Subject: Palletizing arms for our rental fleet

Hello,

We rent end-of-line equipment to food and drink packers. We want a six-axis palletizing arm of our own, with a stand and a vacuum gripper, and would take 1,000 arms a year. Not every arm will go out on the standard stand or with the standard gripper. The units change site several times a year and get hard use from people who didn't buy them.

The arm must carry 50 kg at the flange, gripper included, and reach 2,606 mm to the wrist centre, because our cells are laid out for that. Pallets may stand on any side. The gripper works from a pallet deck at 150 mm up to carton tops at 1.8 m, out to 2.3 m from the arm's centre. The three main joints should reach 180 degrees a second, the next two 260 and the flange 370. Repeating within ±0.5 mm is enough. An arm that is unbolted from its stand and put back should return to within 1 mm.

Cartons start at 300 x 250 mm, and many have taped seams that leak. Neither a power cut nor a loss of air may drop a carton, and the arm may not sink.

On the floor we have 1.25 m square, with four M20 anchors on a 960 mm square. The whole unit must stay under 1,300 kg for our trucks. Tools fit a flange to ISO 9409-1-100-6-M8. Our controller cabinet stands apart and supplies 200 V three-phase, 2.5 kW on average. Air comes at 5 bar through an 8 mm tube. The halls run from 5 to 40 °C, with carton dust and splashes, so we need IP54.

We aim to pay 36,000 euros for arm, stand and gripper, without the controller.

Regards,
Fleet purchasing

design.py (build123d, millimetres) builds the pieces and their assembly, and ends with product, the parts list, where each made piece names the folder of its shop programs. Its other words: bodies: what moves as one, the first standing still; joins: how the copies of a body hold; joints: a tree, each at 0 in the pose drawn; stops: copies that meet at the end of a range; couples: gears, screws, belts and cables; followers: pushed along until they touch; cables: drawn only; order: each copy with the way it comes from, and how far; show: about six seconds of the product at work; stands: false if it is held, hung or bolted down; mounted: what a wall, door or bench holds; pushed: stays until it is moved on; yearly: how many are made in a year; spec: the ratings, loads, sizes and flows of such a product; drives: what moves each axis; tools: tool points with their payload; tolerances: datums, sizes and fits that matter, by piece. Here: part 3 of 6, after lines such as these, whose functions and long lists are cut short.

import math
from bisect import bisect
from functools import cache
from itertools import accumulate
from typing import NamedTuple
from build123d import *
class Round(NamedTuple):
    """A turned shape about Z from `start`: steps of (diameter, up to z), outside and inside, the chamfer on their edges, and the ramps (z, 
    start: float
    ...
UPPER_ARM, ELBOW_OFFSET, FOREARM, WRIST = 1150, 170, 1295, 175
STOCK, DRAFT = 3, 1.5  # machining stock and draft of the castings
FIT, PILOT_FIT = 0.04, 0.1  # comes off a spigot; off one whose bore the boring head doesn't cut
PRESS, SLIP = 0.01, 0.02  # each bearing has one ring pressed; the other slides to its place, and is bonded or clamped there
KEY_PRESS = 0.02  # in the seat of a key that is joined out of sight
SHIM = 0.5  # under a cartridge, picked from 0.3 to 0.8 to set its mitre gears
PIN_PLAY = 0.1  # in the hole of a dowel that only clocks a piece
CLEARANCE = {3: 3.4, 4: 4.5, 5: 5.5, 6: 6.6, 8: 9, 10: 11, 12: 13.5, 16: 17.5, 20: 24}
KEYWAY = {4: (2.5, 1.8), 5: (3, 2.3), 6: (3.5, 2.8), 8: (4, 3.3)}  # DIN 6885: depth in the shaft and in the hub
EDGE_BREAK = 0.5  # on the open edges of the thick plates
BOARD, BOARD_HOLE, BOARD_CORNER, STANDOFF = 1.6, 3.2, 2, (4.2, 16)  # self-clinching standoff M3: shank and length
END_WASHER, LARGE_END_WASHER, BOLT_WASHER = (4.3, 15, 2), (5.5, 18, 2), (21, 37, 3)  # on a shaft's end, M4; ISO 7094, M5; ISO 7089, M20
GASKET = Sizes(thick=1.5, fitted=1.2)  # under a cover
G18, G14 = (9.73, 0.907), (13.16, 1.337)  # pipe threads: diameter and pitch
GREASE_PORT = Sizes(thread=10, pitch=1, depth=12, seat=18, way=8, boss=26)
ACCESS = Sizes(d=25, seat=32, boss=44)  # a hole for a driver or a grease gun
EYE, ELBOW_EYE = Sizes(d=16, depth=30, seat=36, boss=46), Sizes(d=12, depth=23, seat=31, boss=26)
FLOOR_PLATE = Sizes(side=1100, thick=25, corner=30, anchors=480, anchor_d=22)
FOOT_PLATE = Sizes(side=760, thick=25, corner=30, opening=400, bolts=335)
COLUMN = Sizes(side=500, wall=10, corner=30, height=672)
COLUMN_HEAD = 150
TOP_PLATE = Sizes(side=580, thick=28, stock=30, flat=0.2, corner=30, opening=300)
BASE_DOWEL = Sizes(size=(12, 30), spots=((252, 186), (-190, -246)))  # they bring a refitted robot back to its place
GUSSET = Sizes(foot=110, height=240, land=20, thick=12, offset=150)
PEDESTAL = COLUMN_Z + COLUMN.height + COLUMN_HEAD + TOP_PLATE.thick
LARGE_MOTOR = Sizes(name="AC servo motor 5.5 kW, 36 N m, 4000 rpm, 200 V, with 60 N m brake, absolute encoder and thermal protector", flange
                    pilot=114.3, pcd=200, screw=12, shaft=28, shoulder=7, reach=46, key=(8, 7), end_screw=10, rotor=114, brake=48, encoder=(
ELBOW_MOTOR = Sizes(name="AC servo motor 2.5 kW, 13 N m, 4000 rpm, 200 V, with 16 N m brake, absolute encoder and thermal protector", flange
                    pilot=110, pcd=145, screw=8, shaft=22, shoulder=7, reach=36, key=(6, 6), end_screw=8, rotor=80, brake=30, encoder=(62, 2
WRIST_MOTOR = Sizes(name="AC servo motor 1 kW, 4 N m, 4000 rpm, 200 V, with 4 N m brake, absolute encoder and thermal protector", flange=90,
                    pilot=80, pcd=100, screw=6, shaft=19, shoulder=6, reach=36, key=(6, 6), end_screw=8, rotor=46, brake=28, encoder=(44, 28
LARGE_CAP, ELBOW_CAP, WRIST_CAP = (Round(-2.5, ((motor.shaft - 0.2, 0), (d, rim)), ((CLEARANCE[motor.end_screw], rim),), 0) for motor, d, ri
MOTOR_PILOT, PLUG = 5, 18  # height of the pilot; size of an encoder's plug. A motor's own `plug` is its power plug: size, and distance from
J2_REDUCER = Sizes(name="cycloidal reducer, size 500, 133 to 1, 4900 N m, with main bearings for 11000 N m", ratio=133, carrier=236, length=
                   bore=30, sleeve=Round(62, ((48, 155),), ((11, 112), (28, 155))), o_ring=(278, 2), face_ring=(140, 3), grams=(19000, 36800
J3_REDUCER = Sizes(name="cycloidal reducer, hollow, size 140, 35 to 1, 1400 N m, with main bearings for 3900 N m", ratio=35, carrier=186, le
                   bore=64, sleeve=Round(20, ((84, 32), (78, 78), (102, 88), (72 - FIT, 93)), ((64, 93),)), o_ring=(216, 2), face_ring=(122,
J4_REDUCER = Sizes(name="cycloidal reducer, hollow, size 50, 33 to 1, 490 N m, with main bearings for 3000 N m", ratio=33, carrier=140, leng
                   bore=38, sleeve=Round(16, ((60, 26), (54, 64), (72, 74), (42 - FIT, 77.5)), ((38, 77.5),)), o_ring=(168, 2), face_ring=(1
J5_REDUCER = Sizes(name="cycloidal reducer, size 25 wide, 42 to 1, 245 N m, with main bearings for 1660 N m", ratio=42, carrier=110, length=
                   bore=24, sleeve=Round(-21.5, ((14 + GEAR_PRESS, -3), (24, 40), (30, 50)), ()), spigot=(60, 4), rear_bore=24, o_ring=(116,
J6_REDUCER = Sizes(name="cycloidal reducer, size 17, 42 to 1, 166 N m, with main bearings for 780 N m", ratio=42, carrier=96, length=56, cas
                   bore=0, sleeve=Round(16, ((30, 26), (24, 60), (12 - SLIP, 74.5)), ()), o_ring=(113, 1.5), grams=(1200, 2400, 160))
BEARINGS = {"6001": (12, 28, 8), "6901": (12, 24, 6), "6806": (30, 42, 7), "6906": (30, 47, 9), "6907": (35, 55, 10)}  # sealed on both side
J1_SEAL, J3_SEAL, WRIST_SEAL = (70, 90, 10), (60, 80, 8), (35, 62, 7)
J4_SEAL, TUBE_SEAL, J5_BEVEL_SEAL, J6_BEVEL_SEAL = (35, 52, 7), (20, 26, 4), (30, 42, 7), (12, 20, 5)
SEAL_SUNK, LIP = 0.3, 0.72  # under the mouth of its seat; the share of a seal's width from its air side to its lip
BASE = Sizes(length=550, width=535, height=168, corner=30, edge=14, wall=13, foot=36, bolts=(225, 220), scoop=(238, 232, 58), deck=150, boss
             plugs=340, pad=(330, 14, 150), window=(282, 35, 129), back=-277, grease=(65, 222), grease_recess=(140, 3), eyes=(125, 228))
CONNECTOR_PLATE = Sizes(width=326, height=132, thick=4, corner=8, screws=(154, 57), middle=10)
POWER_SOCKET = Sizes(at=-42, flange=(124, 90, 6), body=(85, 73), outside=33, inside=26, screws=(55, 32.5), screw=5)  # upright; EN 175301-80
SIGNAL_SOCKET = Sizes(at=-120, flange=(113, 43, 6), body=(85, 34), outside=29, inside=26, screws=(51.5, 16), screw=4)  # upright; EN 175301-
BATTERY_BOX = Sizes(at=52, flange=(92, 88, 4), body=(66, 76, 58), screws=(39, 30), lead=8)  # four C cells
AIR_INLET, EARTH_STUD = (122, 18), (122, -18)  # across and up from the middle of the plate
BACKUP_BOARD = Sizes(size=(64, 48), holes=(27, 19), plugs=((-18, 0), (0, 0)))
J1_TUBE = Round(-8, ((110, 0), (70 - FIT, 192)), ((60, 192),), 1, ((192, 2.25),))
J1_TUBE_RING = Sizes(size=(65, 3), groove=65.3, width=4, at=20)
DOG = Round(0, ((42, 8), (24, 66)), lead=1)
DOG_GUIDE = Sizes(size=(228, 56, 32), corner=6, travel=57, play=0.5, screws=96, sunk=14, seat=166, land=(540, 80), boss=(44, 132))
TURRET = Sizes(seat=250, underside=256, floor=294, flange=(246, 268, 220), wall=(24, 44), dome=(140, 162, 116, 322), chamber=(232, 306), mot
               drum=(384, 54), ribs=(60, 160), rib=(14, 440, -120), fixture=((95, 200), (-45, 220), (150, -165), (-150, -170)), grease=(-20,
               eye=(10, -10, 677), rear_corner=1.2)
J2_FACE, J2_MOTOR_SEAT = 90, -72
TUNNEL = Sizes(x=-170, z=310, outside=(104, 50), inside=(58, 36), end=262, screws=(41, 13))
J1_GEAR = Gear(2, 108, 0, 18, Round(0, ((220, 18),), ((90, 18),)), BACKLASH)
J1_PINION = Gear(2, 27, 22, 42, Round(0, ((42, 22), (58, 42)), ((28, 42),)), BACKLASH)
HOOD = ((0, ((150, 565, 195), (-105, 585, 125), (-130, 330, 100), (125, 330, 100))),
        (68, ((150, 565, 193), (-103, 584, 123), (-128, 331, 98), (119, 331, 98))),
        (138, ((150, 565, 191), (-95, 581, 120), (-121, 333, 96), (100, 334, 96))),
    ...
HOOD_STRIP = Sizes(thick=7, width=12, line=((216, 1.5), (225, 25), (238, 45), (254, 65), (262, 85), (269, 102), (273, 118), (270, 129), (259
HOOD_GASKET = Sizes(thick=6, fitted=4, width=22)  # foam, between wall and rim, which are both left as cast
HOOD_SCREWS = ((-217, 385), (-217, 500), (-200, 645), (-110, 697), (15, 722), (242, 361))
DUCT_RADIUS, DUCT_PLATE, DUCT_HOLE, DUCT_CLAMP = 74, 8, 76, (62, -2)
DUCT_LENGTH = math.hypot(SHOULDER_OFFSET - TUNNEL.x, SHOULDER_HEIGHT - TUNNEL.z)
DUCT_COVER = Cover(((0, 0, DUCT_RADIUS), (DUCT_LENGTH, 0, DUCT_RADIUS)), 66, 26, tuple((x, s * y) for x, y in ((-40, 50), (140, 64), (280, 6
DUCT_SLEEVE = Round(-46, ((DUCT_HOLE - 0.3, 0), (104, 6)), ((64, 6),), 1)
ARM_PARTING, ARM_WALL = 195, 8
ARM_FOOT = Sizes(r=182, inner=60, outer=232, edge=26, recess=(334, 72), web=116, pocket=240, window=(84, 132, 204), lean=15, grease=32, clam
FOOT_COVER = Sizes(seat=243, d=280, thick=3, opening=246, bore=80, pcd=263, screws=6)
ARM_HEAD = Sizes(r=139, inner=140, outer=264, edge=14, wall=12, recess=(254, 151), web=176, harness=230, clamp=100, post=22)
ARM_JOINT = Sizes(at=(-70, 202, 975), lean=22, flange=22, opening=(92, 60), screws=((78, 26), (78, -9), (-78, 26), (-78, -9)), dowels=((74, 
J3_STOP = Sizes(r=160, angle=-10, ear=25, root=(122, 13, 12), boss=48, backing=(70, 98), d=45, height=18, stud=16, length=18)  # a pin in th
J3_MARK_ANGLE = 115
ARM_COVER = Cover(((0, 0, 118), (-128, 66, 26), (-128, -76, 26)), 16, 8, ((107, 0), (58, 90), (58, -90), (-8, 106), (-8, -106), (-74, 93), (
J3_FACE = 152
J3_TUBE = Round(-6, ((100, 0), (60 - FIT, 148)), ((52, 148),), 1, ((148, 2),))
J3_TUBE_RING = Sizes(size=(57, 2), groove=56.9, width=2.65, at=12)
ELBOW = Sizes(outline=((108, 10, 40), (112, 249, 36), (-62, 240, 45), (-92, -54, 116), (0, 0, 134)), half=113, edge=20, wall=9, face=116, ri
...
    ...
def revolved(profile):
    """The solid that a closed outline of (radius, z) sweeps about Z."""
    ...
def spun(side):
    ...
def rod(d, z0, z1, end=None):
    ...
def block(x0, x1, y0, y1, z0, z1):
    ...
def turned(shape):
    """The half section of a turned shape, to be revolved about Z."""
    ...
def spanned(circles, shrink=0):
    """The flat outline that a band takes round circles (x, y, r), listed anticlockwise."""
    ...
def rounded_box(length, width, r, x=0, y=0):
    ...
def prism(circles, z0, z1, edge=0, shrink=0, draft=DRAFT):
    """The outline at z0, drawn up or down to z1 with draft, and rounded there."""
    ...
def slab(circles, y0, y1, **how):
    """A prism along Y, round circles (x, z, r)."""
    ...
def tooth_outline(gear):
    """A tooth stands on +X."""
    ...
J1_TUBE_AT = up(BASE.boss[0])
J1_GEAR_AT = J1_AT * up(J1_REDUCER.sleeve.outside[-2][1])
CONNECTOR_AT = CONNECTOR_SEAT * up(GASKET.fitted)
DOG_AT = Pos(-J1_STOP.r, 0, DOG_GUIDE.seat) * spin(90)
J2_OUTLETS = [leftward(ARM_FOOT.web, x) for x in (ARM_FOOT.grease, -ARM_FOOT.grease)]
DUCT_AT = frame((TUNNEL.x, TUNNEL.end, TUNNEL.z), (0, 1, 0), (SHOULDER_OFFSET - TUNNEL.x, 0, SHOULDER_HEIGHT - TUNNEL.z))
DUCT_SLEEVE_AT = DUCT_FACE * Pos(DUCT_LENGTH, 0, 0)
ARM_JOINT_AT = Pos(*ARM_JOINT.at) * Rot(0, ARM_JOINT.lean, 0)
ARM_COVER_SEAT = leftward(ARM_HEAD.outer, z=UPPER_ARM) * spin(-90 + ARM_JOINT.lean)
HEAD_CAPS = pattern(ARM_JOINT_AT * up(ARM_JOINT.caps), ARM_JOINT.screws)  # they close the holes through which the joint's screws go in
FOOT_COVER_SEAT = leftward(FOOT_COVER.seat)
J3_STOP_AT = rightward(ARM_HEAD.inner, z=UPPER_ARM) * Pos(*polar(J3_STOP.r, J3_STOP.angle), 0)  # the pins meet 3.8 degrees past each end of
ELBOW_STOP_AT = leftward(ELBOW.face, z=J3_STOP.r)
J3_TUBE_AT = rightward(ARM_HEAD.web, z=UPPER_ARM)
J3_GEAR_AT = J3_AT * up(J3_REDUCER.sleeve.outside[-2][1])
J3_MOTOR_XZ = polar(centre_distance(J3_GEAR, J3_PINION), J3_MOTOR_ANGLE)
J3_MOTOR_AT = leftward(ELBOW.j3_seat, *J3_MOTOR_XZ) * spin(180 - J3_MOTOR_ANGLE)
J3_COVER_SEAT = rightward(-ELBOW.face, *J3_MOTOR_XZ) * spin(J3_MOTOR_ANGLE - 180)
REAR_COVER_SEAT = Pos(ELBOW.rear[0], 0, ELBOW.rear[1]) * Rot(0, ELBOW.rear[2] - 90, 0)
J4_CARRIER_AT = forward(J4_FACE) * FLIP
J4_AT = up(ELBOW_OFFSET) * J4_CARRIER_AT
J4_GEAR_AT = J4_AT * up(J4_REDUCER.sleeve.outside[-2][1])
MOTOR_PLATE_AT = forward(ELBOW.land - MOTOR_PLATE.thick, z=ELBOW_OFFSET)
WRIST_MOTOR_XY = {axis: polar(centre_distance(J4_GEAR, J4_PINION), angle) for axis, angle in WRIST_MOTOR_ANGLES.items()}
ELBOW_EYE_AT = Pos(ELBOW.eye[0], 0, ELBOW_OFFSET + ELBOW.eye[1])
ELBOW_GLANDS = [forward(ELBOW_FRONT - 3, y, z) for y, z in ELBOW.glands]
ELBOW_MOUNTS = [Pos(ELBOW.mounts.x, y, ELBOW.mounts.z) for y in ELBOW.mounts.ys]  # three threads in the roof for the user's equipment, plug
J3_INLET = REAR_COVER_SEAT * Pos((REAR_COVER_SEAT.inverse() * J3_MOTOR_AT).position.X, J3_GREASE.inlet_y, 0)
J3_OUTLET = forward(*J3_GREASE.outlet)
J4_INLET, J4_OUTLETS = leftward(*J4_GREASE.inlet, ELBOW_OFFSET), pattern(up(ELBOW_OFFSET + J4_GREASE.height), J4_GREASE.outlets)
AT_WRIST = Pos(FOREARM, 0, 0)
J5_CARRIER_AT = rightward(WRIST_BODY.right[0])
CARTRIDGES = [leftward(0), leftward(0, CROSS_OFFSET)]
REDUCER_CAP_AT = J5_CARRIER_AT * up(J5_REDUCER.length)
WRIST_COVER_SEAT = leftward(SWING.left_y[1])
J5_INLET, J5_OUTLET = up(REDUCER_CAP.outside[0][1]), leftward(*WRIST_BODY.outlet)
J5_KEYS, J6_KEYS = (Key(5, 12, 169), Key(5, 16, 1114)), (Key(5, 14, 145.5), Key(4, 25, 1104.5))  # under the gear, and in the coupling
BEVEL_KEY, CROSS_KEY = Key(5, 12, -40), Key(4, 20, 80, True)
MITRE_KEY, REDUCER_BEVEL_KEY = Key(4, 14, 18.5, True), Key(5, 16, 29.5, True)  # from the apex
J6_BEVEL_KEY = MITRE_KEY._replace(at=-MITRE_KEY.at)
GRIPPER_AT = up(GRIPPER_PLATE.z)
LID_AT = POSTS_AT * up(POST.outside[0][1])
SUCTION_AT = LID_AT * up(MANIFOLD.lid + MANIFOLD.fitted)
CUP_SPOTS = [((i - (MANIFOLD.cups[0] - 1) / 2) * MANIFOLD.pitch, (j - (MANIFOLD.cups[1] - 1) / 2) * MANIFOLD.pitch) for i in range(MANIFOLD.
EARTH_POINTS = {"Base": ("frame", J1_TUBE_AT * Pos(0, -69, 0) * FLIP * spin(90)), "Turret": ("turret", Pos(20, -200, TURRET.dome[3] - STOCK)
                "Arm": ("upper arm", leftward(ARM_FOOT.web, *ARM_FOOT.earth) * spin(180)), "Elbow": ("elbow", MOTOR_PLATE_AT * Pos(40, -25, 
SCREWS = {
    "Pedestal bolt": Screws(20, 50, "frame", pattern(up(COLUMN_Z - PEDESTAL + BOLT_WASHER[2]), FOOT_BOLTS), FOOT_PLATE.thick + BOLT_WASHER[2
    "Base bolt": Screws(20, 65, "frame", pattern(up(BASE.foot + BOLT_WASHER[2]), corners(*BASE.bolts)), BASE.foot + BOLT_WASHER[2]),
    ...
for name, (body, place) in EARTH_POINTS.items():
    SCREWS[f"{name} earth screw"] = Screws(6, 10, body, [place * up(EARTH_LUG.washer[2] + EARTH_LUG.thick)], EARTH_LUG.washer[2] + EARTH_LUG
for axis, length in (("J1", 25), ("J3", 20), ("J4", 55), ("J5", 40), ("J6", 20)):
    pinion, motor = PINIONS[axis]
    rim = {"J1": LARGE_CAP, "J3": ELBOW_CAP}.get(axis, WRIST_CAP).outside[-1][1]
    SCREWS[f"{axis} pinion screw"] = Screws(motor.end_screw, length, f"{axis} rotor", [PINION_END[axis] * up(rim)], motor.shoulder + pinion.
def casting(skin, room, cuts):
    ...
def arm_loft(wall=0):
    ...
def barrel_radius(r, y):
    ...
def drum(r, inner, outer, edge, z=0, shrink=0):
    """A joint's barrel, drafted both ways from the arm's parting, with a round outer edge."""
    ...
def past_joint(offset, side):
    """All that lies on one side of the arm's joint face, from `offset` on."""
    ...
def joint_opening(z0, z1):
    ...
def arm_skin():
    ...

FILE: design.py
@cache
def arm_room():
    f, (width, y0, y1), pilot = ARM_FOOT, ARM_FOOT.window, J2_REDUCER.carrier / 2
    with BuildPart() as room:
        add(arm_loft(ARM_WALL).cut(past_joint(-ARM_JOINT.flange - 18, 1)))
        add(drum(f.r, f.inner, f.outer, f.edge, shrink=ARM_WALL + 2))
        add(leftward(0) * spun([(f.r, 0), (f.r - 8, f.recess[1] + 17), (f.pocket / 2 + 24, f.recess[1] + 19), (f.pocket / 2 + 10, f.web - 8), (f.pocket / 2 + 14, 300)]), mode=Mode.SUBTRACT)
        add(leftward(0) * spun([(f.pocket / 2 - 6, f.web + 2), (f.pocket / 2, f.web + 8), (f.pocket / 2 + 4, 262)]))  # the pocket of the screws
        add(Rot(0, -f.lean, 0) * Pos(0, (y0 + y1) / 2, 0) * prism(rounded_box(width, y1 - y0, 20), 80, 160, draft=0))  # the harness leaves it here
        add(joint_opening(-60, 12))
    return room.part.fuse(leftward(0) * spun([(f.recess[0] / 2 + 1, f.inner - 6), (f.recess[0] / 2, f.recess[1]), (pilot - STOCK, f.recess[1]), (pilot - STOCK, J2_FACE - STOCK), (62, J2_FACE - STOCK), (54, J2_FACE + 6)]))


def arm_cuts():
    f = ARM_FOOT
    return [bored(rightward(f.recess[1]), J2_REDUCER.carrier, J2_FACE - f.recess[1]), *holes_for("J2 carrier screw", sunk=5), *(cut for p in J2_OUTLETS for cut in grease_port(p, f.web - J2_FACE)),
            *(spot_faced(p, GREASE_PORT.seat) for p in feet("Foot clamp screw")), *taps_for("Foot clamp screw"), spot_faced(EARTH_POINTS["Arm"][1], ACCESS.seat), *taps_for("Arm earth screw"),
            zero_mark((barrel_radius(f.r, f.inner + 5), f.inner + 5, 0), (1, 0, 0)), faced(FOOT_COVER_SEAT, FOOT_COVER.d + 10, 5), *taps_for("Foot cover screw"),
            flat(ARM_JOINT_AT, 10), *taps_for("Arm joint screw"), *(jig_reamed(p, ARM_JOINT.dowel[0], ARM_JOINT.dowel[1] / 2) for p in pattern(ARM_JOINT_AT, ARM_JOINT.dowels))]


def make_upper_arm():
    return casting(arm_skin(), arm_room(), arm_cuts())


@cache
def head_skin():
    h, (root, spread, r) = ARM_HEAD, J3_STOP.root
    ear = ((*polar(root, J3_STOP.angle - spread), r), (*polar(J3_STOP.r, J3_STOP.angle), J3_STOP.ear), (*polar(root, J3_STOP.angle + spread), r))
    with BuildPart() as skin:
        add(arm_loft().cut(past_joint(-STOCK, -1)))
        add(drum(h.r, h.inner, h.outer - 4, h.edge, UPPER_ARM))
        add(ARM_COVER_SEAT * prism(ARM_COVER.outline, ARM_PARTING - h.outer + 6, STOCK, shrink=-3))  # the cover's pad
        add([up(UPPER_ARM) * slab(ear, ARM_PARTING, y) for y in (h.inner - 1, ARM_PARTING + 8)])
    return skin.part


@cache
def head_room():
    h, pilot = ARM_HEAD, J3_REDUCER.carrier / 2
    with BuildPart() as room:
        add(arm_loft(ARM_WALL).cut(past_joint(ARM_JOINT.flange + 2, -1)))
        add(drum(h.r, h.inner, h.outer - 4, h.edge, UPPER_ARM, h.wall))
        add(ARM_COVER_SEAT * prism(ARM_COVER.outline, -50, -22, shrink=-30, draft=0).fuse(block(-220, 200, -200, 200, -22.5, 40)) & ARM_COVER_SEAT * block(-220, 200, -200, 200, -22, 40), mode=Mode.SUBTRACT)
        add(ARM_COVER_SEAT * prism(ARM_COVER.outline, -30, 10, shrink=20, draft=0))
        add(leftward(0, z=UPPER_ARM) * spun([(h.r + 4, 100), (h.r - 6, h.recess[1] + 11), (pilot + 16, h.recess[1] + 12), (pilot - 2, h.web + STOCK)]), mode=Mode.SUBTRACT)
        add([*(p * rod(ACCESS.boss, -9, 50) for p in HEAD_CAPS), *(p * rod(h.post + 4, h.inner - h.harness + HARNESS_CLAMP.axis + 15, STOCK, h.post) for p in feet("Head guide screw"))], mode=Mode.SUBTRACT)
        add(joint_opening(-12, ARM_JOINT.flange + 10))
        add(leftward(0, z=UPPER_ARM) * spun([(h.recess[0] / 2 + 1, h.inner - 6), (h.recess[0] / 2, h.recess[1] - 1), (pilot + 8, h.recess[1] - 1), (pilot + 4, h.inner + 4), (pilot - STOCK, h.inner + 4), (pilot - STOCK, J3_FACE - STOCK), (58, J3_FACE - STOCK), (54, J3_FACE + 5), (27, J3_FACE + 5), (27, h.web + 10)]))
    return room.part


def head_cuts():
    h, web, mark = ARM_HEAD, leftward(ARM_HEAD.web, z=UPPER_ARM), rightward(ARM_HEAD.inner + 5, z=UPPER_ARM) * spin(J3_MARK_ANGLE)
    return [bored(rightward(h.inner + 4, z=UPPER_ARM), J3_REDUCER.carrier, J3_FACE - h.inner - 4), flat(ARM_COVER_SEAT, 10), faced(web, 104, 5), bored(web, 60, h.web - J3_FACE + 1),
            *holes_for("J3 carrier screw", sunk=5), *taps_for("J3 tube screw", depth=h.web - J3_FACE - 2), *taps_for("Arm cover screw"),
            *(spot_faced(p, ACCESS.seat) for p in feet("Head guide screw")), *taps_for("Head guide screw"), spot_faced(J3_STOP_AT, J3_STOP.d + 2), tapped(J3_STOP_AT, J3_STOP.stud, J3_STOP.length + 4),
            *(spot_faced(p, ACCESS.d, ARM_JOINT.caps + 10) for p in SCREWS["Arm joint screw"].places), *(spot_faced(p, ACCESS.seat, 32) for p in HEAD_CAPS),
            zero_mark(point(mark, barrel_radius(h.r, h.inner + 5), 0, 0), way(mark, 1, 0, 0)),
            flat(ARM_JOINT_AT * FLIP, 10), *(drilled(p * up(-ARM_JOINT.flange) * FLIP, CLEARANCE[16], ARM_JOINT.flange + 0.5) for p in SCREWS["Arm joint screw"].places),
            *(reamed(p * FLIP, ARM_JOINT.dowel[0] + play, ARM_JOINT.dowel[1] / 2 + 1) for p, play in zip(pattern(ARM_JOINT_AT, ARM_JOINT.dowels), (0, PIN_PLAY)))]


def make_arm_head():
    return casting(head_skin(), head_room(), head_cuts())


def elbow_shell(shrink=0):
    halves = [slab(ELBOW.outline, 0, side * (ELBOW.half - shrink), edge=ELBOW.edge - shrink, shrink=shrink) for side in (1, -1)]
    return halves[0].fuse(halves[1])


def behind_elbow(offset):
    return REAR_COVER_SEAT * block(-400, 400, -200, 200, offset, 200)


@cache
def elbow_skin():
    e = ELBOW
    with BuildPart() as skin:
        add(elbow_shell())
        add(forward(0, z=ELBOW_OFFSET) * spun([(e.nose[0][0] - 3, e.nose[0][1]), (e.nose[1][0] - 1, e.nose[1][1]), e.nose[2]]))
        fillet(skin.edges(Select.NEW), e.blend)  # at the root of the nose
        add(leftward(0) * rod(e.ring, e.half - 25, e.face + STOCK, e.ring - 2))
        add(ELBOW_STOP_AT * rod(J3_STOP.boss, -10, STOCK, J3_STOP.boss - 1))
        add(J3_COVER_SEAT * prism(J3_MOTOR_COVER.outline, -28, STOCK, shrink=-1))
        add([p * rod(30, e.half - e.face - 2, 2, 28) for p in pattern(rightward(-e.face), e.spacers)])
        add(behind_elbow(STOCK), mode=Mode.SUBTRACT)
    return skin.part


@cache
def elbow_room():
    e, (half, low, high), roll = ELBOW, ELBOW.opening, forward(0, z=ELBOW_OFFSET)
    j3, j4, j3_back, j4_back, j4_seat = J3_REDUCER.case[1] / 2, J4_REDUCER.case[1] / 2, J3_FACE - J3_REDUCER.length - 2, J4_FACE - J4_REDUCER.length - 2, J4_FACE - J4_REDUCER.flange[1]
    chamber, wall_y, recess = e.j3_chamber[0] / 2, e.j3_chamber[1], J4_REDUCER.flange[2] / 2 - 1
    eye_boss = ELBOW_EYE_AT * prism(((0, 0, ELBOW_EYE.boss / 2), (ELBOW_EYE.boss, 0, ELBOW_EYE.boss / 2)), 0, -ELBOW_EYE.depth - 9)
    with BuildPart() as room:
        add(elbow_shell(e.wall))
        add(behind_elbow(-e.rim), mode=Mode.SUBTRACT)
        add(J3_COVER_SEAT * prism(J3_MOTOR_COVER.outline, -e.rim, 20, shrink=-6, draft=0), mode=Mode.SUBTRACT)
        add(J3_COVER_SEAT * prism(J3_MOTOR_COVER.outline, -e.face - e.j3_seat + STOCK + 4, 10, shrink=16, draft=0))
        add(forward(0, 0, (low + high) / 2) * prism(rounded_box(2 * half, high - low, 12), -200, -50, draft=0) - behind_elbow(10))
        add([leftward(0) * spun([(chamber + 7, e.j3_seat), (chamber + 8, j3_back - 9), (j3 + 12, j3_back - 8), (e.ring / 2 - 2, j3_back + 14), (e.ring / 2 - 2, 130)]),
             leftward(0, *J3_MOTOR_XZ) * spun([(ELBOW_MOTOR.corners / 2 + 1, e.j3_seat - STOCK), (ELBOW_MOTOR.corners / 2 + 3, wall_y + 2), (46, wall_y + 6), (38, 130)]),
             roll * rod(2 * MOTOR_PLATE.land, e.land - STOCK, 200), *(roll * Pos(x, y, 0) * rod(e.pocket + 16, e.land - STOCK, 200) for x, y in WRIST_MOTOR_XY.values()),
             *(p * rod(26, -17, 0) for p in pattern(rightward(-e.face), e.spacers)), leftward(0, z=J3_STOP.r) * rod(*J3_STOP.backing, e.half, J3_STOP.backing[0] + 20),
             J3_INLET * rod(GREASE_PORT.boss, -J3_GREASE.inlet_way, 0), J3_OUTLET * rod(GREASE_PORT.boss, -J3_GREASE.outlet_way, 0)], mode=Mode.SUBTRACT)
        add(leftward(0) * spun([(j3 - STOCK, e.face + 10), (j3 - STOCK, e.face - 16), (j3 + 3, e.face - 24), (j3 + 3, j3_back), (chamber, j3_back), (chamber, wall_y), (29, wall_y), (29, 0)]))
        add(J3_MOTOR_AT * spun([(ELBOW_MOTOR.pilot / 2 - STOCK, -10), (ELBOW_MOTOR.pilot / 2 - STOCK, 7), (29, 8), (29, j3_back - e.j3_seat + 3)]))
        add(roll * spun([(e.chamber / 2 - STOCK, e.land - 10), (e.chamber / 2 - STOCK, e.land + 5), (e.chamber / 2 + 2, e.land + 10), (e.chamber / 2 + 2, j4_back), (j4 + 3, j4_back), (j4 + 3, j4_back + 6), (j4 - STOCK, j4_back + 12),
                         (j4 - STOCK, j4_seat + STOCK), (recess, j4_seat + STOCK), (recess, e.nose[-1][1] + 6)]))
        add([roll * Pos(x, y, 0) * rod(e.pocket, e.land - 10, j4_back + 4) for x, y in WRIST_MOTOR_XY.values()])
        add(roll * rod(*e.cored, j4_back + 1) - eye_boss)  # the nose is cored out between the pinions' pockets, so that its wall is even
    return room.part


def elbow_cuts():
    e, j3_seat, j4_seat, land = ELBOW, leftward(ELBOW.face), J4_AT * up(J4_REDUCER.flange[1]) * FLIP, forward(ELBOW.land, z=ELBOW_OFFSET) * FLIP
    return [faced(j3_seat, e.ring + 6, 5), bored(j3_seat, J3_REDUCER.case[1], 24), bored(leftward(e.j3_chamber[1]), 80, 8), bored(leftward(e.j3_chamber[1] - 8), 63, 9, 0), *taps_for("J3 case screw"),
            flat(J3_COVER_SEAT, 10), faced(J3_MOTOR_AT * FLIP, ELBOW_MOTOR.corners + 6, 8), bored(J3_MOTOR_AT * FLIP, ELBOW_MOTOR.pilot, 6.5), *taps_for("J3 motor screw"), *taps_for("J3 cover screw"), *taps_for("Valve box screw", depth=20),
            *(spot_faced(p, 26) for p in pattern(rightward(-e.face), e.spacers)), *taps_for("Elbow clamp screw", depth=e.j3_chamber[1] - e.j3_seat + 1),
            grease_thread(J3_INLET), drilled(J3_INLET, GREASE_PORT.way, J3_GREASE.inlet_way), *grease_port(J3_OUTLET, on_to=J3_GREASE.outlet_way), *grease_port(J4_INLET, on_to=J4_GREASE.inlet_way),
            spot_faced(ELBOW_STOP_AT, J3_STOP.boss + 2), tapped(ELBOW_STOP_AT, J3_STOP.stud, e.face - J3_STOP.backing[1] + 5),
            zero_mark(point(rightward(e.half), *polar(ARM_HEAD.r + 3, J3_MARK_ANGLE), 0), (0, 1, 0)), zero_mark((e.nose[-1][1] - 4, 0, ELBOW_OFFSET + e.nose[-1][0]), (0, 0, 1)),
            bored(forward(e.nose[-1][1], z=ELBOW_OFFSET), J4_REDUCER.flange[2] + 4, e.nose[-1][1] - j4_seat.position.X, 0), bored(j4_seat, J4_REDUCER.case[1], 24), *taps_for("J4 case screw", depth=21),
            faced(land, 2 * MOTOR_PLATE.land + 4, 5), *(faced(MOTOR_PLATE_AT * Pos(x, y, MOTOR_PLATE.thick) * FLIP, e.pocket + 20, 5) for x, y in WRIST_MOTOR_XY.values()), bored(land, e.chamber, 9), *taps_for("Motor plate screw"),
            flat(REAR_COVER_SEAT, 10), *taps_for("Rear cover screw"), *eye_thread(ELBOW_EYE_AT, ELBOW_EYE),
            *(cut for p in ELBOW_GLANDS for cut in (spot_faced(p, 26), tapped(p, GLAND.thread, 12, GLAND.pitch))), *(cut for p in J4_OUTLETS for cut in grease_port(p, on_to=J4_GREASE.outlet_way)),
            *(cut for p in ELBOW_MOUNTS for cut in grease_port(p, e.wall + 2))]


def make_elbow_housing():
    return casting(elbow_skin(), elbow_room(), elbow_cuts())


def forearm_solid(wall, x0, x1):
    """The forearm's cone and tube, or the room in them, between two stations."""
    with BuildPart() as tube:
        with BuildSketch(Plane.XZ):
            with BuildLine():
                side = [(r - wall, x) for r, x in FOREARM_SKIN]
                Spline(*side[:-1], tangents=((side[1][0] - side[0][0], side[1][1] - side[0][1]), (0, 1)))
                Polyline(side[-2], (side[-1][0], side[-1][1] + 10), (0, side[-1][1] + 10), (0, side[0][1]), side[0])
            make_face()
        revolve(axis=Axis.Z)
        add(block(-200, 200, -200, 200, x0, x1), mode=Mode.INTERSECT)
    return forward(0) * spin(-60) * tube.part


def band_stock(inside=0):
    r, front = FOREARM_SKIN[-1]
    return forward(front) * revolved([(inside, -FOREARM_BAND), (r, -FOREARM_BAND), (r + STOCK, 2 * STOCK - FOREARM_BAND), (r + STOCK, STOCK), (inside, STOCK)])


@cache
def forearm_skin():
    length, width, height = FOREARM_PAD
    with BuildPart() as skin:
        add([forearm_solid(0, 0, FOREARM_SKIN[-1][1] + STOCK), band_stock()])
        add([Pos(x, 0, 0) * spin(a) * prism(rounded_box(length + 6, width - 10, 12), 40, height + STOCK, draft=3) for x, a in zip(FOREARM_PADS, (60, 0))])
    return skin.part


@cache
def forearm_room():
    rear, front = FOREARM_ENDS
    with BuildPart() as room:
        add(forearm_solid(FOREARM_WALL, rear, front))
        add([Pos(x, 0, 0) * spin(a) * prism(rounded_box(FOREARM_PAD[0], 30, 12), 100, 50, draft=3) for x, a in zip(FOREARM_PADS, (60, 0))], mode=Mode.SUBTRACT)
        add([forward(0) * rod(FOREARM_BORES[0], FOREARM_SKIN[0][1] - 6, rear + 10), forward(0) * rod(FOREARM_BORES[1], front - 10, FOREARM_SKIN[-1][1] + 10)])
    return room.part


def forearm_cuts():
    front, rear = forward(FOREARM_SKIN[-1][1]), forward(FOREARM_SKIN[0][1]) * FLIP
    return [bored(rear, J4_REDUCER.carrier, J4_FACE - FOREARM_SKIN[0][1]), bored(J4_CARRIER_AT, J4_SEAL[1], J4_SEAL[2] + SEAL_SUNK), *taps_for("J4 carrier screw"), flat(front, 10), bored(front, 88, 18), *taps_for("Wrist flange screw"),
            *(faced(Pos(x, 0, FOREARM_PAD[2]), 100, 6) for x in FOREARM_PADS), *taps_for("Bracket screw"), *taps_for("Conduit clamp screw")[:2],
            zero_mark((FOREARM_SKIN[0][1] + 4, 0, FOREARM_SKIN[0][0] - 0.5), (0, 0, 1))]


def make_forearm():
    return casting(forearm_skin(), [forearm_room(), band_stock(FOREARM_SKIN[-1][0])], forearm_cuts())


@cache
def wrist_skin():
    w, (face_y, back_y, flange) = WRIST_BODY, WRIST_BODY.right
    (r, rear), (_, front), (root, _) = w.neck[:3]
    with BuildPart() as skin:
        add(forward(0) * spun([(r, rear - STOCK), (r, front), (root + 2, front + 2), *w.neck[3:]]))
        add(leftward(0) * spun([(flange / 2, face_y - STOCK), (flange / 2, back_y), (w.head / 2, back_y + 3), (w.head / 2, w.left + STOCK)]))
        add(J5_OUTLET * rod(GREASE_PORT.boss, -14, 1.5, GREASE_PORT.boss - 4))
    return skin.part


@cache
def wrist_room():
    w, r, rear = WRIST_BODY, WRIST_BODY.core / 2, WRIST_BODY.neck[0][1]
    with BuildPart() as room:
        add(forward(0) * spun([(r - STOCK, rear - 10), (r - STOCK, rear + 18), (r + 0.5, rear + 22), (r + 0.5, -w.head / 2), (r - 0.5, -r - 6), (r - 0.5, 0)]))
        add(leftward(0) * spun([(r - STOCK, w.right[0] - 10), (r - STOCK, w.right[0] + 6), (r + 1, w.right[0] + 9), (r + 1, 25), (w.passage / 2, 28), (w.passage / 2, w.left + 10)]))
    return room.part


WRIST_SEAT = WRIST_BODY.neck[0][1] + SCREWS["Wrist flange screw"].grip


def wrist_cuts():
    w, rear, seal = WRIST_BODY, forward(WRIST_BODY.neck[0][1]) * FLIP, WRIST_SEAL[2] + SEAL_SUNK
    mouths = [AT_WRIST.inverse() * p * up(-SCREWS["Wrist flange screw"].grip) * FLIP for p in SCREWS["Wrist flange screw"].places]
    return [flat(rear, 10), bored(rear, w.core, 22), *taps_for("Bevel cartridge screw", AT_WRIST), *(drilled(p, CLEARANCE[8], 18) for p in mouths),
            faced(J5_CARRIER_AT, w.right[2] + 6, 5), bored(J5_CARRIER_AT, J5_REDUCER.spigot[0], 9.5), *taps_for("J5 carrier screw", AT_WRIST), faced(leftward(w.left), w.head + 6, 5), bored(leftward(w.left), WRIST_SEAL[1], seal),
            bored(leftward(w.left - seal), BEARINGS["6907"][1] - PRESS, w.left - seal - w.bearing), *grease_port(J5_OUTLET, 15), zero_mark((0, w.left - 4, w.head / 2), (0, 0, 1))]


def make_wrist_body():
    heads = forward(WRIST_SEAT) * revolved([(WRIST_BODY.seat, 0), (80, 0), (80, 6), (WRIST_BODY.seat, 6)])  # the face that the screws bear on
    return casting(wrist_skin(), [wrist_room(), heads], wrist_cuts())


@cache
def swing_skin():
    s = SWING
    with BuildPart() as skin:
        add(slab(s.right, s.right_y[0], s.right_y[1] - STOCK))
        add(slab(WRIST_COVER.outline, s.left_y[0], s.left_y[1] + STOCK, shrink=-1))
        add(forward(0) * spun([*s.barrel[:-1], (s.barrel[-1][0], s.barrel[-1][1] + STOCK)]))
        add(leftward(0, CROSS_OFFSET) * spun([(s.pod / 2 - 4, -24), (s.pod / 2, -20), (s.pod / 2, s.left_y[0] + 1)]))
        add([slab(s.web, s.right_y[0] - 1, s.web_y[0], edge=6), slab(s.web, s.left_y[0] + 1, s.web_y[1], edge=6)])  # they tie each cheek to the barrel
    return skin.part


@cache
def swing_room():
    s, pilot, back = SWING, J6_REDUCER.case[1] / 2, WRIST + TOOL_FLANGE.inside[0][1] - J6_REDUCER.length
    with BuildPart() as room:
        add(slab(WRIST_COVER.outline, s.floor + 2, s.left_y[1] + 10, shrink=s.left - s.well, draft=0))
        add(forward(0) * spun([(s.bevel_room / 2, CROSS_OFFSET), (s.bevel_room / 2, back - 20), (pilot - 12, back - 2), (pilot - STOCK, back - 1), (pilot - STOCK, s.barrel[-1][1] + 10)]))
        add([place * rod(30, low, s.floor + 5) for place, low in zip(CARTRIDGES, (s.left_y[0] - 6, -17.5))])
        add(rightward(0) * rod(J5_REDUCER.case[1] - 2 * STOCK, -s.right_y[0] - 6, -s.right_y[1] + 10))
    return room.part


def swing_cuts():
    s, j5_seat, j6_seat = SWING, rightward(SWING.right_y[1]), forward(SWING.barrel[-1][1])
    return [faced(j5_seat, 2 * s.right[0][2] + 2, 5), bored(j5_seat, J5_REDUCER.case[1], s.right_y[0] - s.right_y[1] + 0.5), *taps_for("J5 case screw"),
            flat(WRIST_COVER_SEAT, 10), *(faced(p * up(s.floor), 60, 4) for p in CARTRIDGES), *(bored(p * up(s.floor), 35, deep) for p, deep in zip(CARTRIDGES, (12, s.floor - s.idler_room))), *taps_for("Cross cartridge screw"), *taps_for("Wrist cover screw"),
            flat(j6_seat, 10), bored(j6_seat, J6_REDUCER.case[1], 22.5), *taps_for("J6 case screw"),
            *(drilled(CARTRIDGES[1] * Pos(*polar(J6_GREASE.ways[0], side * J6_GREASE.ways[1]), s.floor + 2), *J6_GREASE.way) for side in (1, -1)),
            zero_mark((0, s.left_y[0] + 4, s.left + 1), (0, 0, 1)), zero_mark((s.barrel[-1][1] - 4, *polar(s.barrel[-1][0], 90)), (0, 0, 1))]


def make_swing_housing():
    return casting(swing_skin(), swing_room(), swing_cuts())


# ================================================================ flat pieces
def rectangle(length, width, corner, x=0, y=0):
    return spanned(rounded_box(length, width, corner, x, y))


def disc(d, x=0, y=0):
    return Face(Wire.make_circle(d / 2, Plane((x, y, 0))))


def plate(outline, thick, openings=(), cuts=(), broken=()):
    """Its outline is chamfered at the heights that are listed as `broken`."""
    with BuildPart() as piece:
        with BuildSketch():
            add(outline)
            if openings:
                add(openings, mode=Mode.SUBTRACT)
        extrude(amount=thick)
        for z in broken:
            chamfer(piece.faces().sort_by(Axis.Z)[-1 if z else 0].outer_wire().edges(), EDGE_BREAK)
        machine(cuts)
    return piece.part


def discs_for(name, piece, d=None):
    """Clearance holes for a set of screws, as openings in a flat piece at that place."""
    s = SCREWS[name]
    return [disc(d or CLEARANCE[s.d], *tuple((piece.inverse() * p).position)[:2]) for p in s.places]


def square_outline(size):
    return rectangle(size.side, size.side, size.corner)


def floor_plate_cuts():
    f = FLOOR_PLATE
    return [*taps_for("Pedestal bolt", up(-PEDESTAL), f.thick + 1), *(drilled(p, f.anchor_d, f.thick + 0.5)._replace(lead=EDGE_BREAK) for p in pattern(up(f.thick), corners(f.anchors, f.anchors)))]


def make_floor_plate():
    return plate(square_outline(FLOOR_PLATE), FLOOR_PLATE.thick, cuts=floor_plate_cuts(), broken=[FLOOR_PLATE.thick])


def foot_plate_cuts():
    return holes_for("Pedestal bolt", up(FLOOR_PLATE.thick - PEDESTAL), skip=BOLT_WASHER[2])


def make_foot_plate():
    return plate(square_outline(FOOT_PLATE), FOOT_PLATE.thick, [disc(FOOT_PLATE.opening)], foot_plate_cuts(), broken=[FOOT_PLATE.thick])


def column_length(height):
    c = COLUMN
    return plate(square_outline(c), height, [rectangle(c.side - 2 * c.wall, c.side - 2 * c.wall, c.corner - c.wall)])


def make_column():
    return column_length(COLUMN.height)


def make_column_head():
    """The bevel of its butt weld is filled and ground flush, and left out"""
    return column_length(COLUMN_HEAD)


def top_plate_cuts():
    face, (d, length) = up(TOP_PLATE.thick), BASE_DOWEL.size
    return [*taps_for("Base bolt", face.inverse(), TOP_PLATE.thick + 1), *(reamed(p, d, length / 2) for p in pattern(face, BASE_DOWEL.spots))]


def make_top_plate(broken=(0, TOP_PLATE.thick)):
    return plate(square_outline(TOP_PLATE), TOP_PLATE.thick, [disc(TOP_PLATE.opening)], top_plate_cuts(), broken)


@cache
def make_gusset():
    g = GUSSET
    return plate(Face(Wire.make_polygon([(0, 0), (g.foot, 0), (g.foot, g.land), (g.land, g.height), (0, g.height)])), g.thick)


def connector_plate_cuts():
    through, face = CONNECTOR_PLATE.thick + 1, up(CONNECTOR_PLATE.thick)
    return [*(cut for name in ("Power socket screw", "Signal socket screw", "Battery box screw", "Earth screw") for cut in taps_for(name, CONNECTOR_AT, through)), tapped(face * Pos(*AIR_INLET, 0), BULKHEAD.thread[0], through, BULKHEAD.thread[1]),
            *(drilled(p, STANDOFF[0], through) for p in pattern(face * Pos(BATTERY_BOX.at, 0, 0), corners(*BACKUP_BOARD.holes)))]


def make_connector_plate():
    c = CONNECTOR_PLATE
    openings = [*discs_for("Connector plate screw", CONNECTOR_AT), *(rectangle(s.body[1] + 1, s.body[0] + 1, 4, s.at) for s in (POWER_SOCKET, SIGNAL_SOCKET)), disc(BATTERY_BOX.lead + 2, BATTERY_BOX.at)]
    return plate(rectangle(c.width, c.height, c.corner), c.thick, openings, connector_plate_cuts())


def make_connector_gasket():
    c, (width, low, high) = CONNECTOR_PLATE, BASE.window
    return plate(rectangle(c.width, c.height, c.corner), GASKET.thick, [rectangle(width, high - low, 4), *discs_for("Connector plate screw", CONNECTOR_AT)])


def cover_gasket(cover):
    return plate(spanned(cover.outline), GASKET.thick, [spanned(cover.outline, cover.gasket), *(disc(CLEARANCE[cover.screw], x, y) for x, y in cover.spots)])


def make_duct_gasket():
    return cover_gasket(DUCT_COVER)


def make_arm_gasket():
    return cover_gasket(ARM_COVER)


def make_rear_gasket():
    return cover_gasket(REAR_COVER)


def make_j3_motor_gasket():
    return cover_gasket(J3_MOTOR_COVER)


def make_wrist_gasket():
    return cover_gasket(WRIST_COVER)


def circuit_board(board):
    return plate(rectangle(*board.size, BOARD_CORNER), BOARD, [disc(BOARD_HOLE, x, y) for x, y in corners(*board.holes)])


def make_backup_board():
    return circuit_board(BACKUP_BOARD)

def make_tool_board():
    return circuit_board(TOOL_BOARD)


def make_shoulder_gasket():
    below = rectangle(800, 200, 5, 0, TURRET.floor - 100)
    return plate(spanned(HOOD[0][1], 1), HOOD_GASKET.thick, [spanned(HOOD[0][1], HOOD_GASKET.width), below, *(disc(CLEARANCE[8], x, z) for x, z in HOOD_SCREWS)])


def make_shoulder_strip():
    s = HOOD_STRIP
    outside, inside = ([polar(r + side * s.width / 2, -angle) for r, angle in s.line] for side in (1, -1))
    with BuildPart() as piece:
        with BuildSketch():
            with BuildLine():
                for edge in (outside, inside):
                    for k in range(0, len(edge) - 1, 2):
                        ThreePointArc(*edge[k:k + 3])
                for k in (0, -1):
                    Line(outside[k], inside[k])
            make_face()
        extrude(amount=s.thick, dir=(0, 0, 1))
    return piece.part


def foot_ring(thick, bore):
    return plate(disc(FOOT_COVER.d), thick, [disc(bore), *discs_for("Foot cover screw", FOOT_COVER_SEAT)])


def make_foot_gasket():
    return foot_ring(GASKET.thick, FOOT_COVER.opening)


def make_foot_cover():
    return foot_ring(FOOT_COVER.thick, FOOT_COVER.bore)


def duct_plate_cuts():
    return [cut for name in ("Duct sleeve screw", "Harness clamp screw", "Duct cover screw") for cut in taps_for(name, DUCT_AT, DUCT_PLATE + 1)]


def make_duct_plate():
    mouth = DUCT_AT.inverse() * leftward(TUNNEL.end, TUNNEL.x, TUNNEL.z + 3) * rectangle(TUNNEL.inside[0], TUNNEL.inside[1] + 8, 12)
    return plate(spanned(DUCT_COVER.outline), DUCT_PLATE, [mouth, disc(DUCT_HOLE, DUCT_LENGTH), *discs_for("Duct plate screw", DUCT_AT)], duct_plate_cuts())


def motor_plate_outline():
    """A band round the land of the gear chamber and the motors' flanges; beside the J6 motor it is drawn in, to pass the J3 gear chamber."""
    half, rim = WRIST_MOTOR.flange / 2 - MOTOR_PLATE.rim, MOTOR_PLATE.rim
    (x4, y4), (x5, y5), (x6, y6) = WRIST_MOTOR_XY.values()
    upper, left = (x4 + half, y4 + half, rim), ((x5 - half, y5 + half, rim), (x5 - half, y5 - half, rim))
    with BuildSketch() as outline:
        add(spanned((upper, *left, (0, 0, MOTOR_PLATE.land), (x4 + half, y4 - half, rim))))
        add(spanned((*left, (x6 - half, y6 - half, rim), (x6 + half, y6 - half, rim), (x6 + half, y6 + half, rim))))
        fillet(outline.vertices().sort_by_distance((x6 + half + rim, -MOTOR_PLATE.land))[0], rim)
    return outline.sketch.face()


def motor_plate_cuts():
    m, (_, outside, width) = MOTOR_PLATE, BEARINGS["6001"]
    seats, front = [Pos(x, y, 0) * FLIP for x, y in WRIST_MOTOR_XY.values()], up(m.thick + m.spigot)
    return [*(bored(p, WRIST_MOTOR.pilot, MOTOR_PILOT + 0.5) for p in seats), *(bored(p * up(-MOTOR_PILOT - 0.5), m.pinion_hole, m.thick, 0) for p in seats),
            *taps_for("Wrist motor screw", MOTOR_PLATE_AT, 11.5), *taps_for("Elbow earth screw", MOTOR_PLATE_AT), *holes_for("Motor plate screw", MOTOR_PLATE_AT, sunk=7), bored(front, outside + SLIP, width), bored(front * up(-width), 20, 1.5, 0)]


def make_motor_plate():
    m = MOTOR_PLATE
    with BuildPart() as piece:
        extrude(motor_plate_outline(), m.thick)
        revolve(turned(Round(m.thick - 1, ((ELBOW.chamber - FIT, m.thick + m.spigot),))), Axis.Z)
        machine(motor_plate_cuts())
    return piece.part


def dog_guide_outline():
    return rectangle(*DOG_GUIDE.size[:2], DOG_GUIDE.corner)


def dog_ways():
    """The groove for the dog's foot and the slot for its shank: width, from z, to z."""
    (foot, thick), (shank, _) = DOG.outside
    return (foot + 2 * DOG_GUIDE.play, 0, thick + DOG_GUIDE.play), (shank + DOG_GUIDE.play, thick + DOG_GUIDE.play, DOG_GUIDE.size[2])


def dog_guide_cuts():
    return holes_for("Dog guide screw", DOG_AT, sunk=DOG_GUIDE.sunk)


def make_dog_guide():
    g = DOG_GUIDE
    with BuildPart() as piece:
        extrude(dog_guide_outline(), g.size[2])
        for width, z0, z1 in dog_ways():
            with BuildSketch(Plane.XY.offset(z0)):
                SlotCenterToCenter(2 * g.travel, width)
            extrude(amount=z1 - z0, mode=Mode.SUBTRACT)
        machine(dog_guide_cuts())
    return piece.part


def shim(cartridge, holes):
    flange, spigot = sorted((d for d, _ in cartridge.outside), reverse=True)[:2]
    return plate(disc(round(flange) - 0.5), SHIM, [disc(round(spigot) + 0.5), *holes])


def make_bevel_shim():
    return shim(BEVEL_CARTRIDGE, discs_for("Bevel cartridge screw", AT_WRIST * forward(0)))


@cache
def make_cross_shim():
    return shim(CROSS_CARTRIDGE, discs_for("Cross cartridge screw", CARTRIDGES[0])[:3])


# ================================================================ turned pieces
def turned_piece(shape, cuts=(), less=()):
    with BuildPart() as piece:
        revolve(turned(shape), Axis.Z)
        machine(cuts)
        if less:
            add(less, mode=Mode.SUBTRACT)
    return piece.part


def key_place(key, shaft):
    """The floor of a key's seat on +X of a shaft of that diameter; its X runs along the shaft."""
    return frame((round(shaft) / 2 - KEYWAY[key.width][0], 0, key.at), (1, 0, 0), (0, 0, 1))


def key_shape(width, length, height):
    return Solid.extrude(spanned(((length / 2 - width / 2, 0, width / 2), (width / 2 - length / 2, 0, width / 2))), (0, 0, height))


def seat_size(key):
    return key.width - KEY_PRESS * (key in (J5_KEYS[1], J6_KEYS[1])), key.length + key.width * key.square


def key_seat(key, shaft):
    return key_place(key, shaft) * key_shape(*seat_size(key), 10)


def keyway(width, bore, z0, z1):
    return block(0, round(bore) / 2 + KEYWAY[width][1], -width / 2, width / 2, z0, z1)


def run_out(key, shape):
    """The hole in the wall of a bevel shaft's socket in which the keyway ends, past the key of the long shaft."""
    (width, length, at, _), outside, bore = key, shape.outside[0][0], shape.inside[0][0]
    return drilled(forward(outside / 2, z=at - FOREARM + length / 2 + 2), width + 0.5, (outside - bore) / 2 + 1)


def socket_keyway(key, shape):
    return keyway(key[0], shape.inside[0][0], shape.start, run_out(key, shape).place.position.Z)


def groove(d, z, width):
    """Round a shaft, down to that diameter, from z on."""
    return revolved([(d / 2, z), (d, z), (d, z + width), (d / 2, z + width)])


def ring_groove(seal):
    return groove(seal.groove, seal.at - seal.width / 2, seal.width)


def j1_tube_cuts():
    return holes_for("J1 tube screw", J1_TUBE_AT)


def make_j1_cable_tube():
    return turned_piece(J1_TUBE, j1_tube_cuts(), [ring_groove(J1_TUBE_RING)])


def j3_tube_cuts():
    return holes_for("J3 tube screw", J3_TUBE_AT)


def make_j3_cable_tube():
    return turned_piece(J3_TUBE, j3_tube_cuts(), [ring_groove(J3_TUBE_RING)])


def duct_sleeve_cuts():
    return holes_for("Duct sleeve screw", DUCT_SLEEVE_AT)


def make_duct_sleeve():
    return turned_piece(DUCT_SLEEVE, duct_sleeve_cuts())


CIRCLIP_X = J5_TUBE.outside[0][1] - J5_GEAR.z1
J6_KEY_SEATS = J6_SHAFT.outside[1][0], J6_SHAFT.outside[-1][0]


def make_j5_drive_tube():
    return turned_piece(J5_TUBE, less=[groove(CIRCLIP.groove, CIRCLIP_X - CIRCLIP.width, CIRCLIP.width), *(key_seat(key, 30) for key in J5_KEYS)])


def make_j6_drive_shaft():
    return turned_piece(J6_SHAFT, less=[key_seat(key, d) for key, d in zip(J6_KEYS, J6_KEY_SEATS)])


def j5_bevel_shaft_cuts():
    return [run_out(J5_KEYS[1], J5_BEVEL_SHAFT)]


def make_j5_bevel_shaft():
    return turned_piece(J5_BEVEL_SHAFT, j5_bevel_shaft_cuts(), [key_seat(BEVEL_KEY, LARGE_BEVEL.bore), socket_keyway(J5_KEYS[1], J5_BEVEL_SHAFT)])


def j6_bevel_shaft_cuts():
    return [*taps_for("J6 mitre screw", forward(0)), run_out(J6_KEYS[1], J6_BEVEL_SHAFT)]


def make_j6_bevel_shaft():
    w = GAUGE_WINDOW
    window = frame((w.floor, 0, J6_KEYS[1].at - FOREARM), (1, 0, 0), (0, 0, 1)) * key_shape(w.width, w.length, 10)
    return turned_piece(J6_BEVEL_SHAFT, j6_bevel_shaft_cuts(), [key_seat(J6_BEVEL_KEY, SMALL_BEVEL.bore), socket_keyway(J6_KEYS[1], J6_BEVEL_SHAFT), window])


def bevel_cartridge_cuts():
    return holes_for("Bevel cartridge screw", AT_WRIST * forward(0))


def make_bevel_cartridge():
    return turned_piece(BEVEL_CARTRIDGE, bevel_cartridge_cuts())


def cross_cartridge_cuts():
    return holes_for("Cross cartridge screw", CARTRIDGES[0])[:3]


@cache
def make_cross_cartridge():
    return turned_piece(CROSS_CARTRIDGE, cross_cartridge_cuts())


@cache
def make_cross_spacer():
    return turned_piece(CROSS_SPACER)


def cross_shaft_cuts():
    return [*taps_for("Cross mitre screw", CARTRIDGES[0]), *taps_for("Cross gear screw", CARTRIDGES[0])]


@cache
def make_cross_shaft():
    return turned_piece(CROSS_SHAFT, cross_shaft_cuts(), [key_seat(key, SMALL_BEVEL.bore) for key in (MITRE_KEY, CROSS_KEY)])


def reducer_cap_cuts():
    return [*holes_for("Reducer cap screw", REDUCER_CAP_AT, sunk=4.5), grease_thread(J5_INLET, 8.5)]


def make_reducer_cap():
    return turned_piece(REDUCER_CAP, reducer_cap_cuts())


TOOL_PIN_AT = Pos(TOOL_PCD / 2, 0, 0)


def tool_flange_cuts():
    return [*holes_for("Flange screw", sunk=9), *taps_for("Adapter screw", depth=13), reamed(TOOL_PIN_AT, TOOL_PIN[0], TOOL_PIN[1] / 2),
            zero_mark((0, TOOL_FLANGE.outside[0][0] / 2, TOOL_FLANGE.start + 4), (0, 1, 0))]


def make_tool_flange():
    return turned_piece(TOOL_FLANGE, tool_flange_cuts())


def adapter_cuts():
    return [*holes_for("Adapter screw"), *taps_for("Gripper plate screw"), reamed(TOOL_PIN_AT * up(ADAPTER.outside[1][1]), TOOL_PIN[0] + PIN_PLAY, ADAPTER.outside[1][1] + 1)]


def make_adapter():
    return turned_piece(ADAPTER, adapter_cuts())


def post_cuts():
    return [tapped(p, 8, 20) for p in (FLIP, up(POST.outside[0][1]))]


@cache
def make_post():
    return turned_piece(POST, post_cuts())


@cache
def make_box_spacer():
    return turned_piece(BOX_SPACER)


def make_dog():
    return turned_piece(DOG)


def make_large_pinion_cap():
    return turned_piece(LARGE_CAP)


def make_elbow_pinion_cap():
    return turned_piece(ELBOW_CAP)


@cache
def make_wrist_pinion_cap():
    return turned_piece(WRIST_CAP)


# ================================================================ spur gears
def spur_gear(gear, key=0, cuts=()):
    tip = gear.module * (gear.teeth + 2)
    with BuildPart() as piece:
        revolve(turned(gear.blank), Axis.Z)
        machine(cuts)
        if key:
            add(keyway(key, gear.blank.inside[0][0], gear.blank.start, gear.blank.outside[-1][1]), mode=Mode.SUBTRACT)
        extrude(Face(Wire.make_circle(tip / 2 + 1, Plane((0, 0, gear.z0))), [tooth_outline(gear).outer_wire()]), gear.z1 - gear.z0, dir=(0, 0, 1), clean=False, mode=Mode.SUBTRACT)
    return piece.part


def j1_gear_cuts():
    return holes_for("J1 gear screw", J1_GEAR_AT)


def make_j1_centre_gear():
    return spur_gear(J1_GEAR, cuts=j1_gear_cuts())


def j3_gear_cuts():
    return holes_for("J3 gear screw", J3_GEAR_AT)


def make_j3_centre_gear():
    return spur_gear(J3_GEAR, cuts=j3_gear_cuts())


def j4_gear_cuts():
    return holes_for("J4 gear screw", J4_GEAR_AT, sunk=4.5)


def make_j4_centre_gear():
    return spur_gear(J4_GEAR, cuts=j4_gear_cuts())


def make_j5_gear():
    return spur_gear(J5_GEAR, J5_KEYS[0][0])


def make_j6_gear():
    return spur_gear(J6_GEAR, J6_KEYS[0][0])


@cache
def make_cross_gear():
    return spur_gear(CROSS_GEAR, CROSS_KEY[0])


def make_j1_pinion():
    return spur_gear(J1_PINION, LARGE_MOTOR.key[0])


def make_j3_pinion():
    return spur_gear(J3_PINION, ELBOW_MOTOR.key[0])


def make_j4_pinion():
    return spur_gear(J4_PINION, WRIST_MOTOR.key[0])


def make_j5_pinion():
    return spur_gear(J5_PINION, WRIST_MOTOR.key[0])


def make_j6_pinion():
    return spur_gear(J6_PINION, WRIST_MOTOR.key[0])


# ================================================================ gripper
def gripper_plate_outline():
    g = GRIPPER_PLATE
    return rectangle(g.size[0] + GRIPPER_NOSE, g.size[1], g.corner, GRIPPER_NOSE / 2)


def gripper_plate_cuts():
    return [*taps_for("Tool fitting screw", GRIPPER_AT, GRIPPER_PLATE.thick + 1), *holes_for("Gripper plate screw", GRIPPER_AT), *holes_for("Silencer screw", GRIPPER_AT)]


def make_gripper_plate(broken=(0, GRIPPER_PLATE.thick)):
    openings = [disc(ADAPTER.inside[0][0]), disc(TOOL_PASSAGE, *GRIPPER_PLATE.conduit), *discs_for("Post top screw", GRIPPER_AT)]
    return plate(gripper_plate_outline(), GRIPPER_PLATE.thick, openings, gripper_plate_cuts(), broken)


def manifold_outline():
    return rectangle(*GRIPPER_PLATE.size, GRIPPER_PLATE.corner)


def manifold_holes():
    return [*discs_for("Manifold screw", LID_AT), *discs_for("Post foot screw", LID_AT), disc(EJECTOR.port, *EJECTOR.at)]


def manifold_lid_cuts():
    return taps_for("Ejector screw", LID_AT, MANIFOLD.lid + 1)


def make_manifold_lid():
    return plate(manifold_outline(), MANIFOLD.lid, manifold_holes(), manifold_lid_cuts())


def make_manifold_gasket():
    return plate(manifold_outline(), MANIFOLD.gasket, manifold_holes())


def channels():
    """The vacuum channels, from point to point: one over each row of cups, and one across them under the ejector."""
    (x0, y0), (x1, y1) = CUP_SPOTS[0], CUP_SPOTS[-1]
    return [*(((x0, y), (x1, y)) for _, y in CUP_SPOTS[:MANIFOLD.cups[1]]), ((EJECTOR.at[0], y0), (EJECTOR.at[0], y1))]


def suction_plate_cuts():
    m = MANIFOLD
    return [*taps_for("Manifold screw", SUCTION_AT), *holes_for("Post foot screw", SUCTION_AT, through=m.thick), *(tapped(p, G14[0], m.thick + 1, G14[1]) for p in pattern(up(m.thick), CUP_SPOTS))]


def make_suction_plate():
    width, depth = MANIFOLD.channel
    with BuildPart() as piece:
        extrude(manifold_outline(), MANIFOLD.thick)
        with BuildSketch():
            add([spanned(((*a, width / 2), (*b, width / 2))) for a, b in channels()])
        extrude(amount=depth, mode=Mode.SUBTRACT)
        machine(suction_plate_cuts())
    return piece.part


# ================================================================ bent sheet
def tray_walls(length, width, ends):
    """For each wall: its angle, how far out its bend starts, and half the length of its bend and of the wall. The walls along X cover the edges of the others."""
    t, r = VALVE_BOX.sheet, VALVE_BOX.bend
    a, b, short = length / 2 - (r + t) * ends, width / 2 - r - t, width / 2 - t - VALVE_BOX.gap
    return [(angle, b, a, length / 2) if angle % 180 else (angle, a, b, short) for angle in ((0, 90, 180, 270) if ends else (90, 270))]
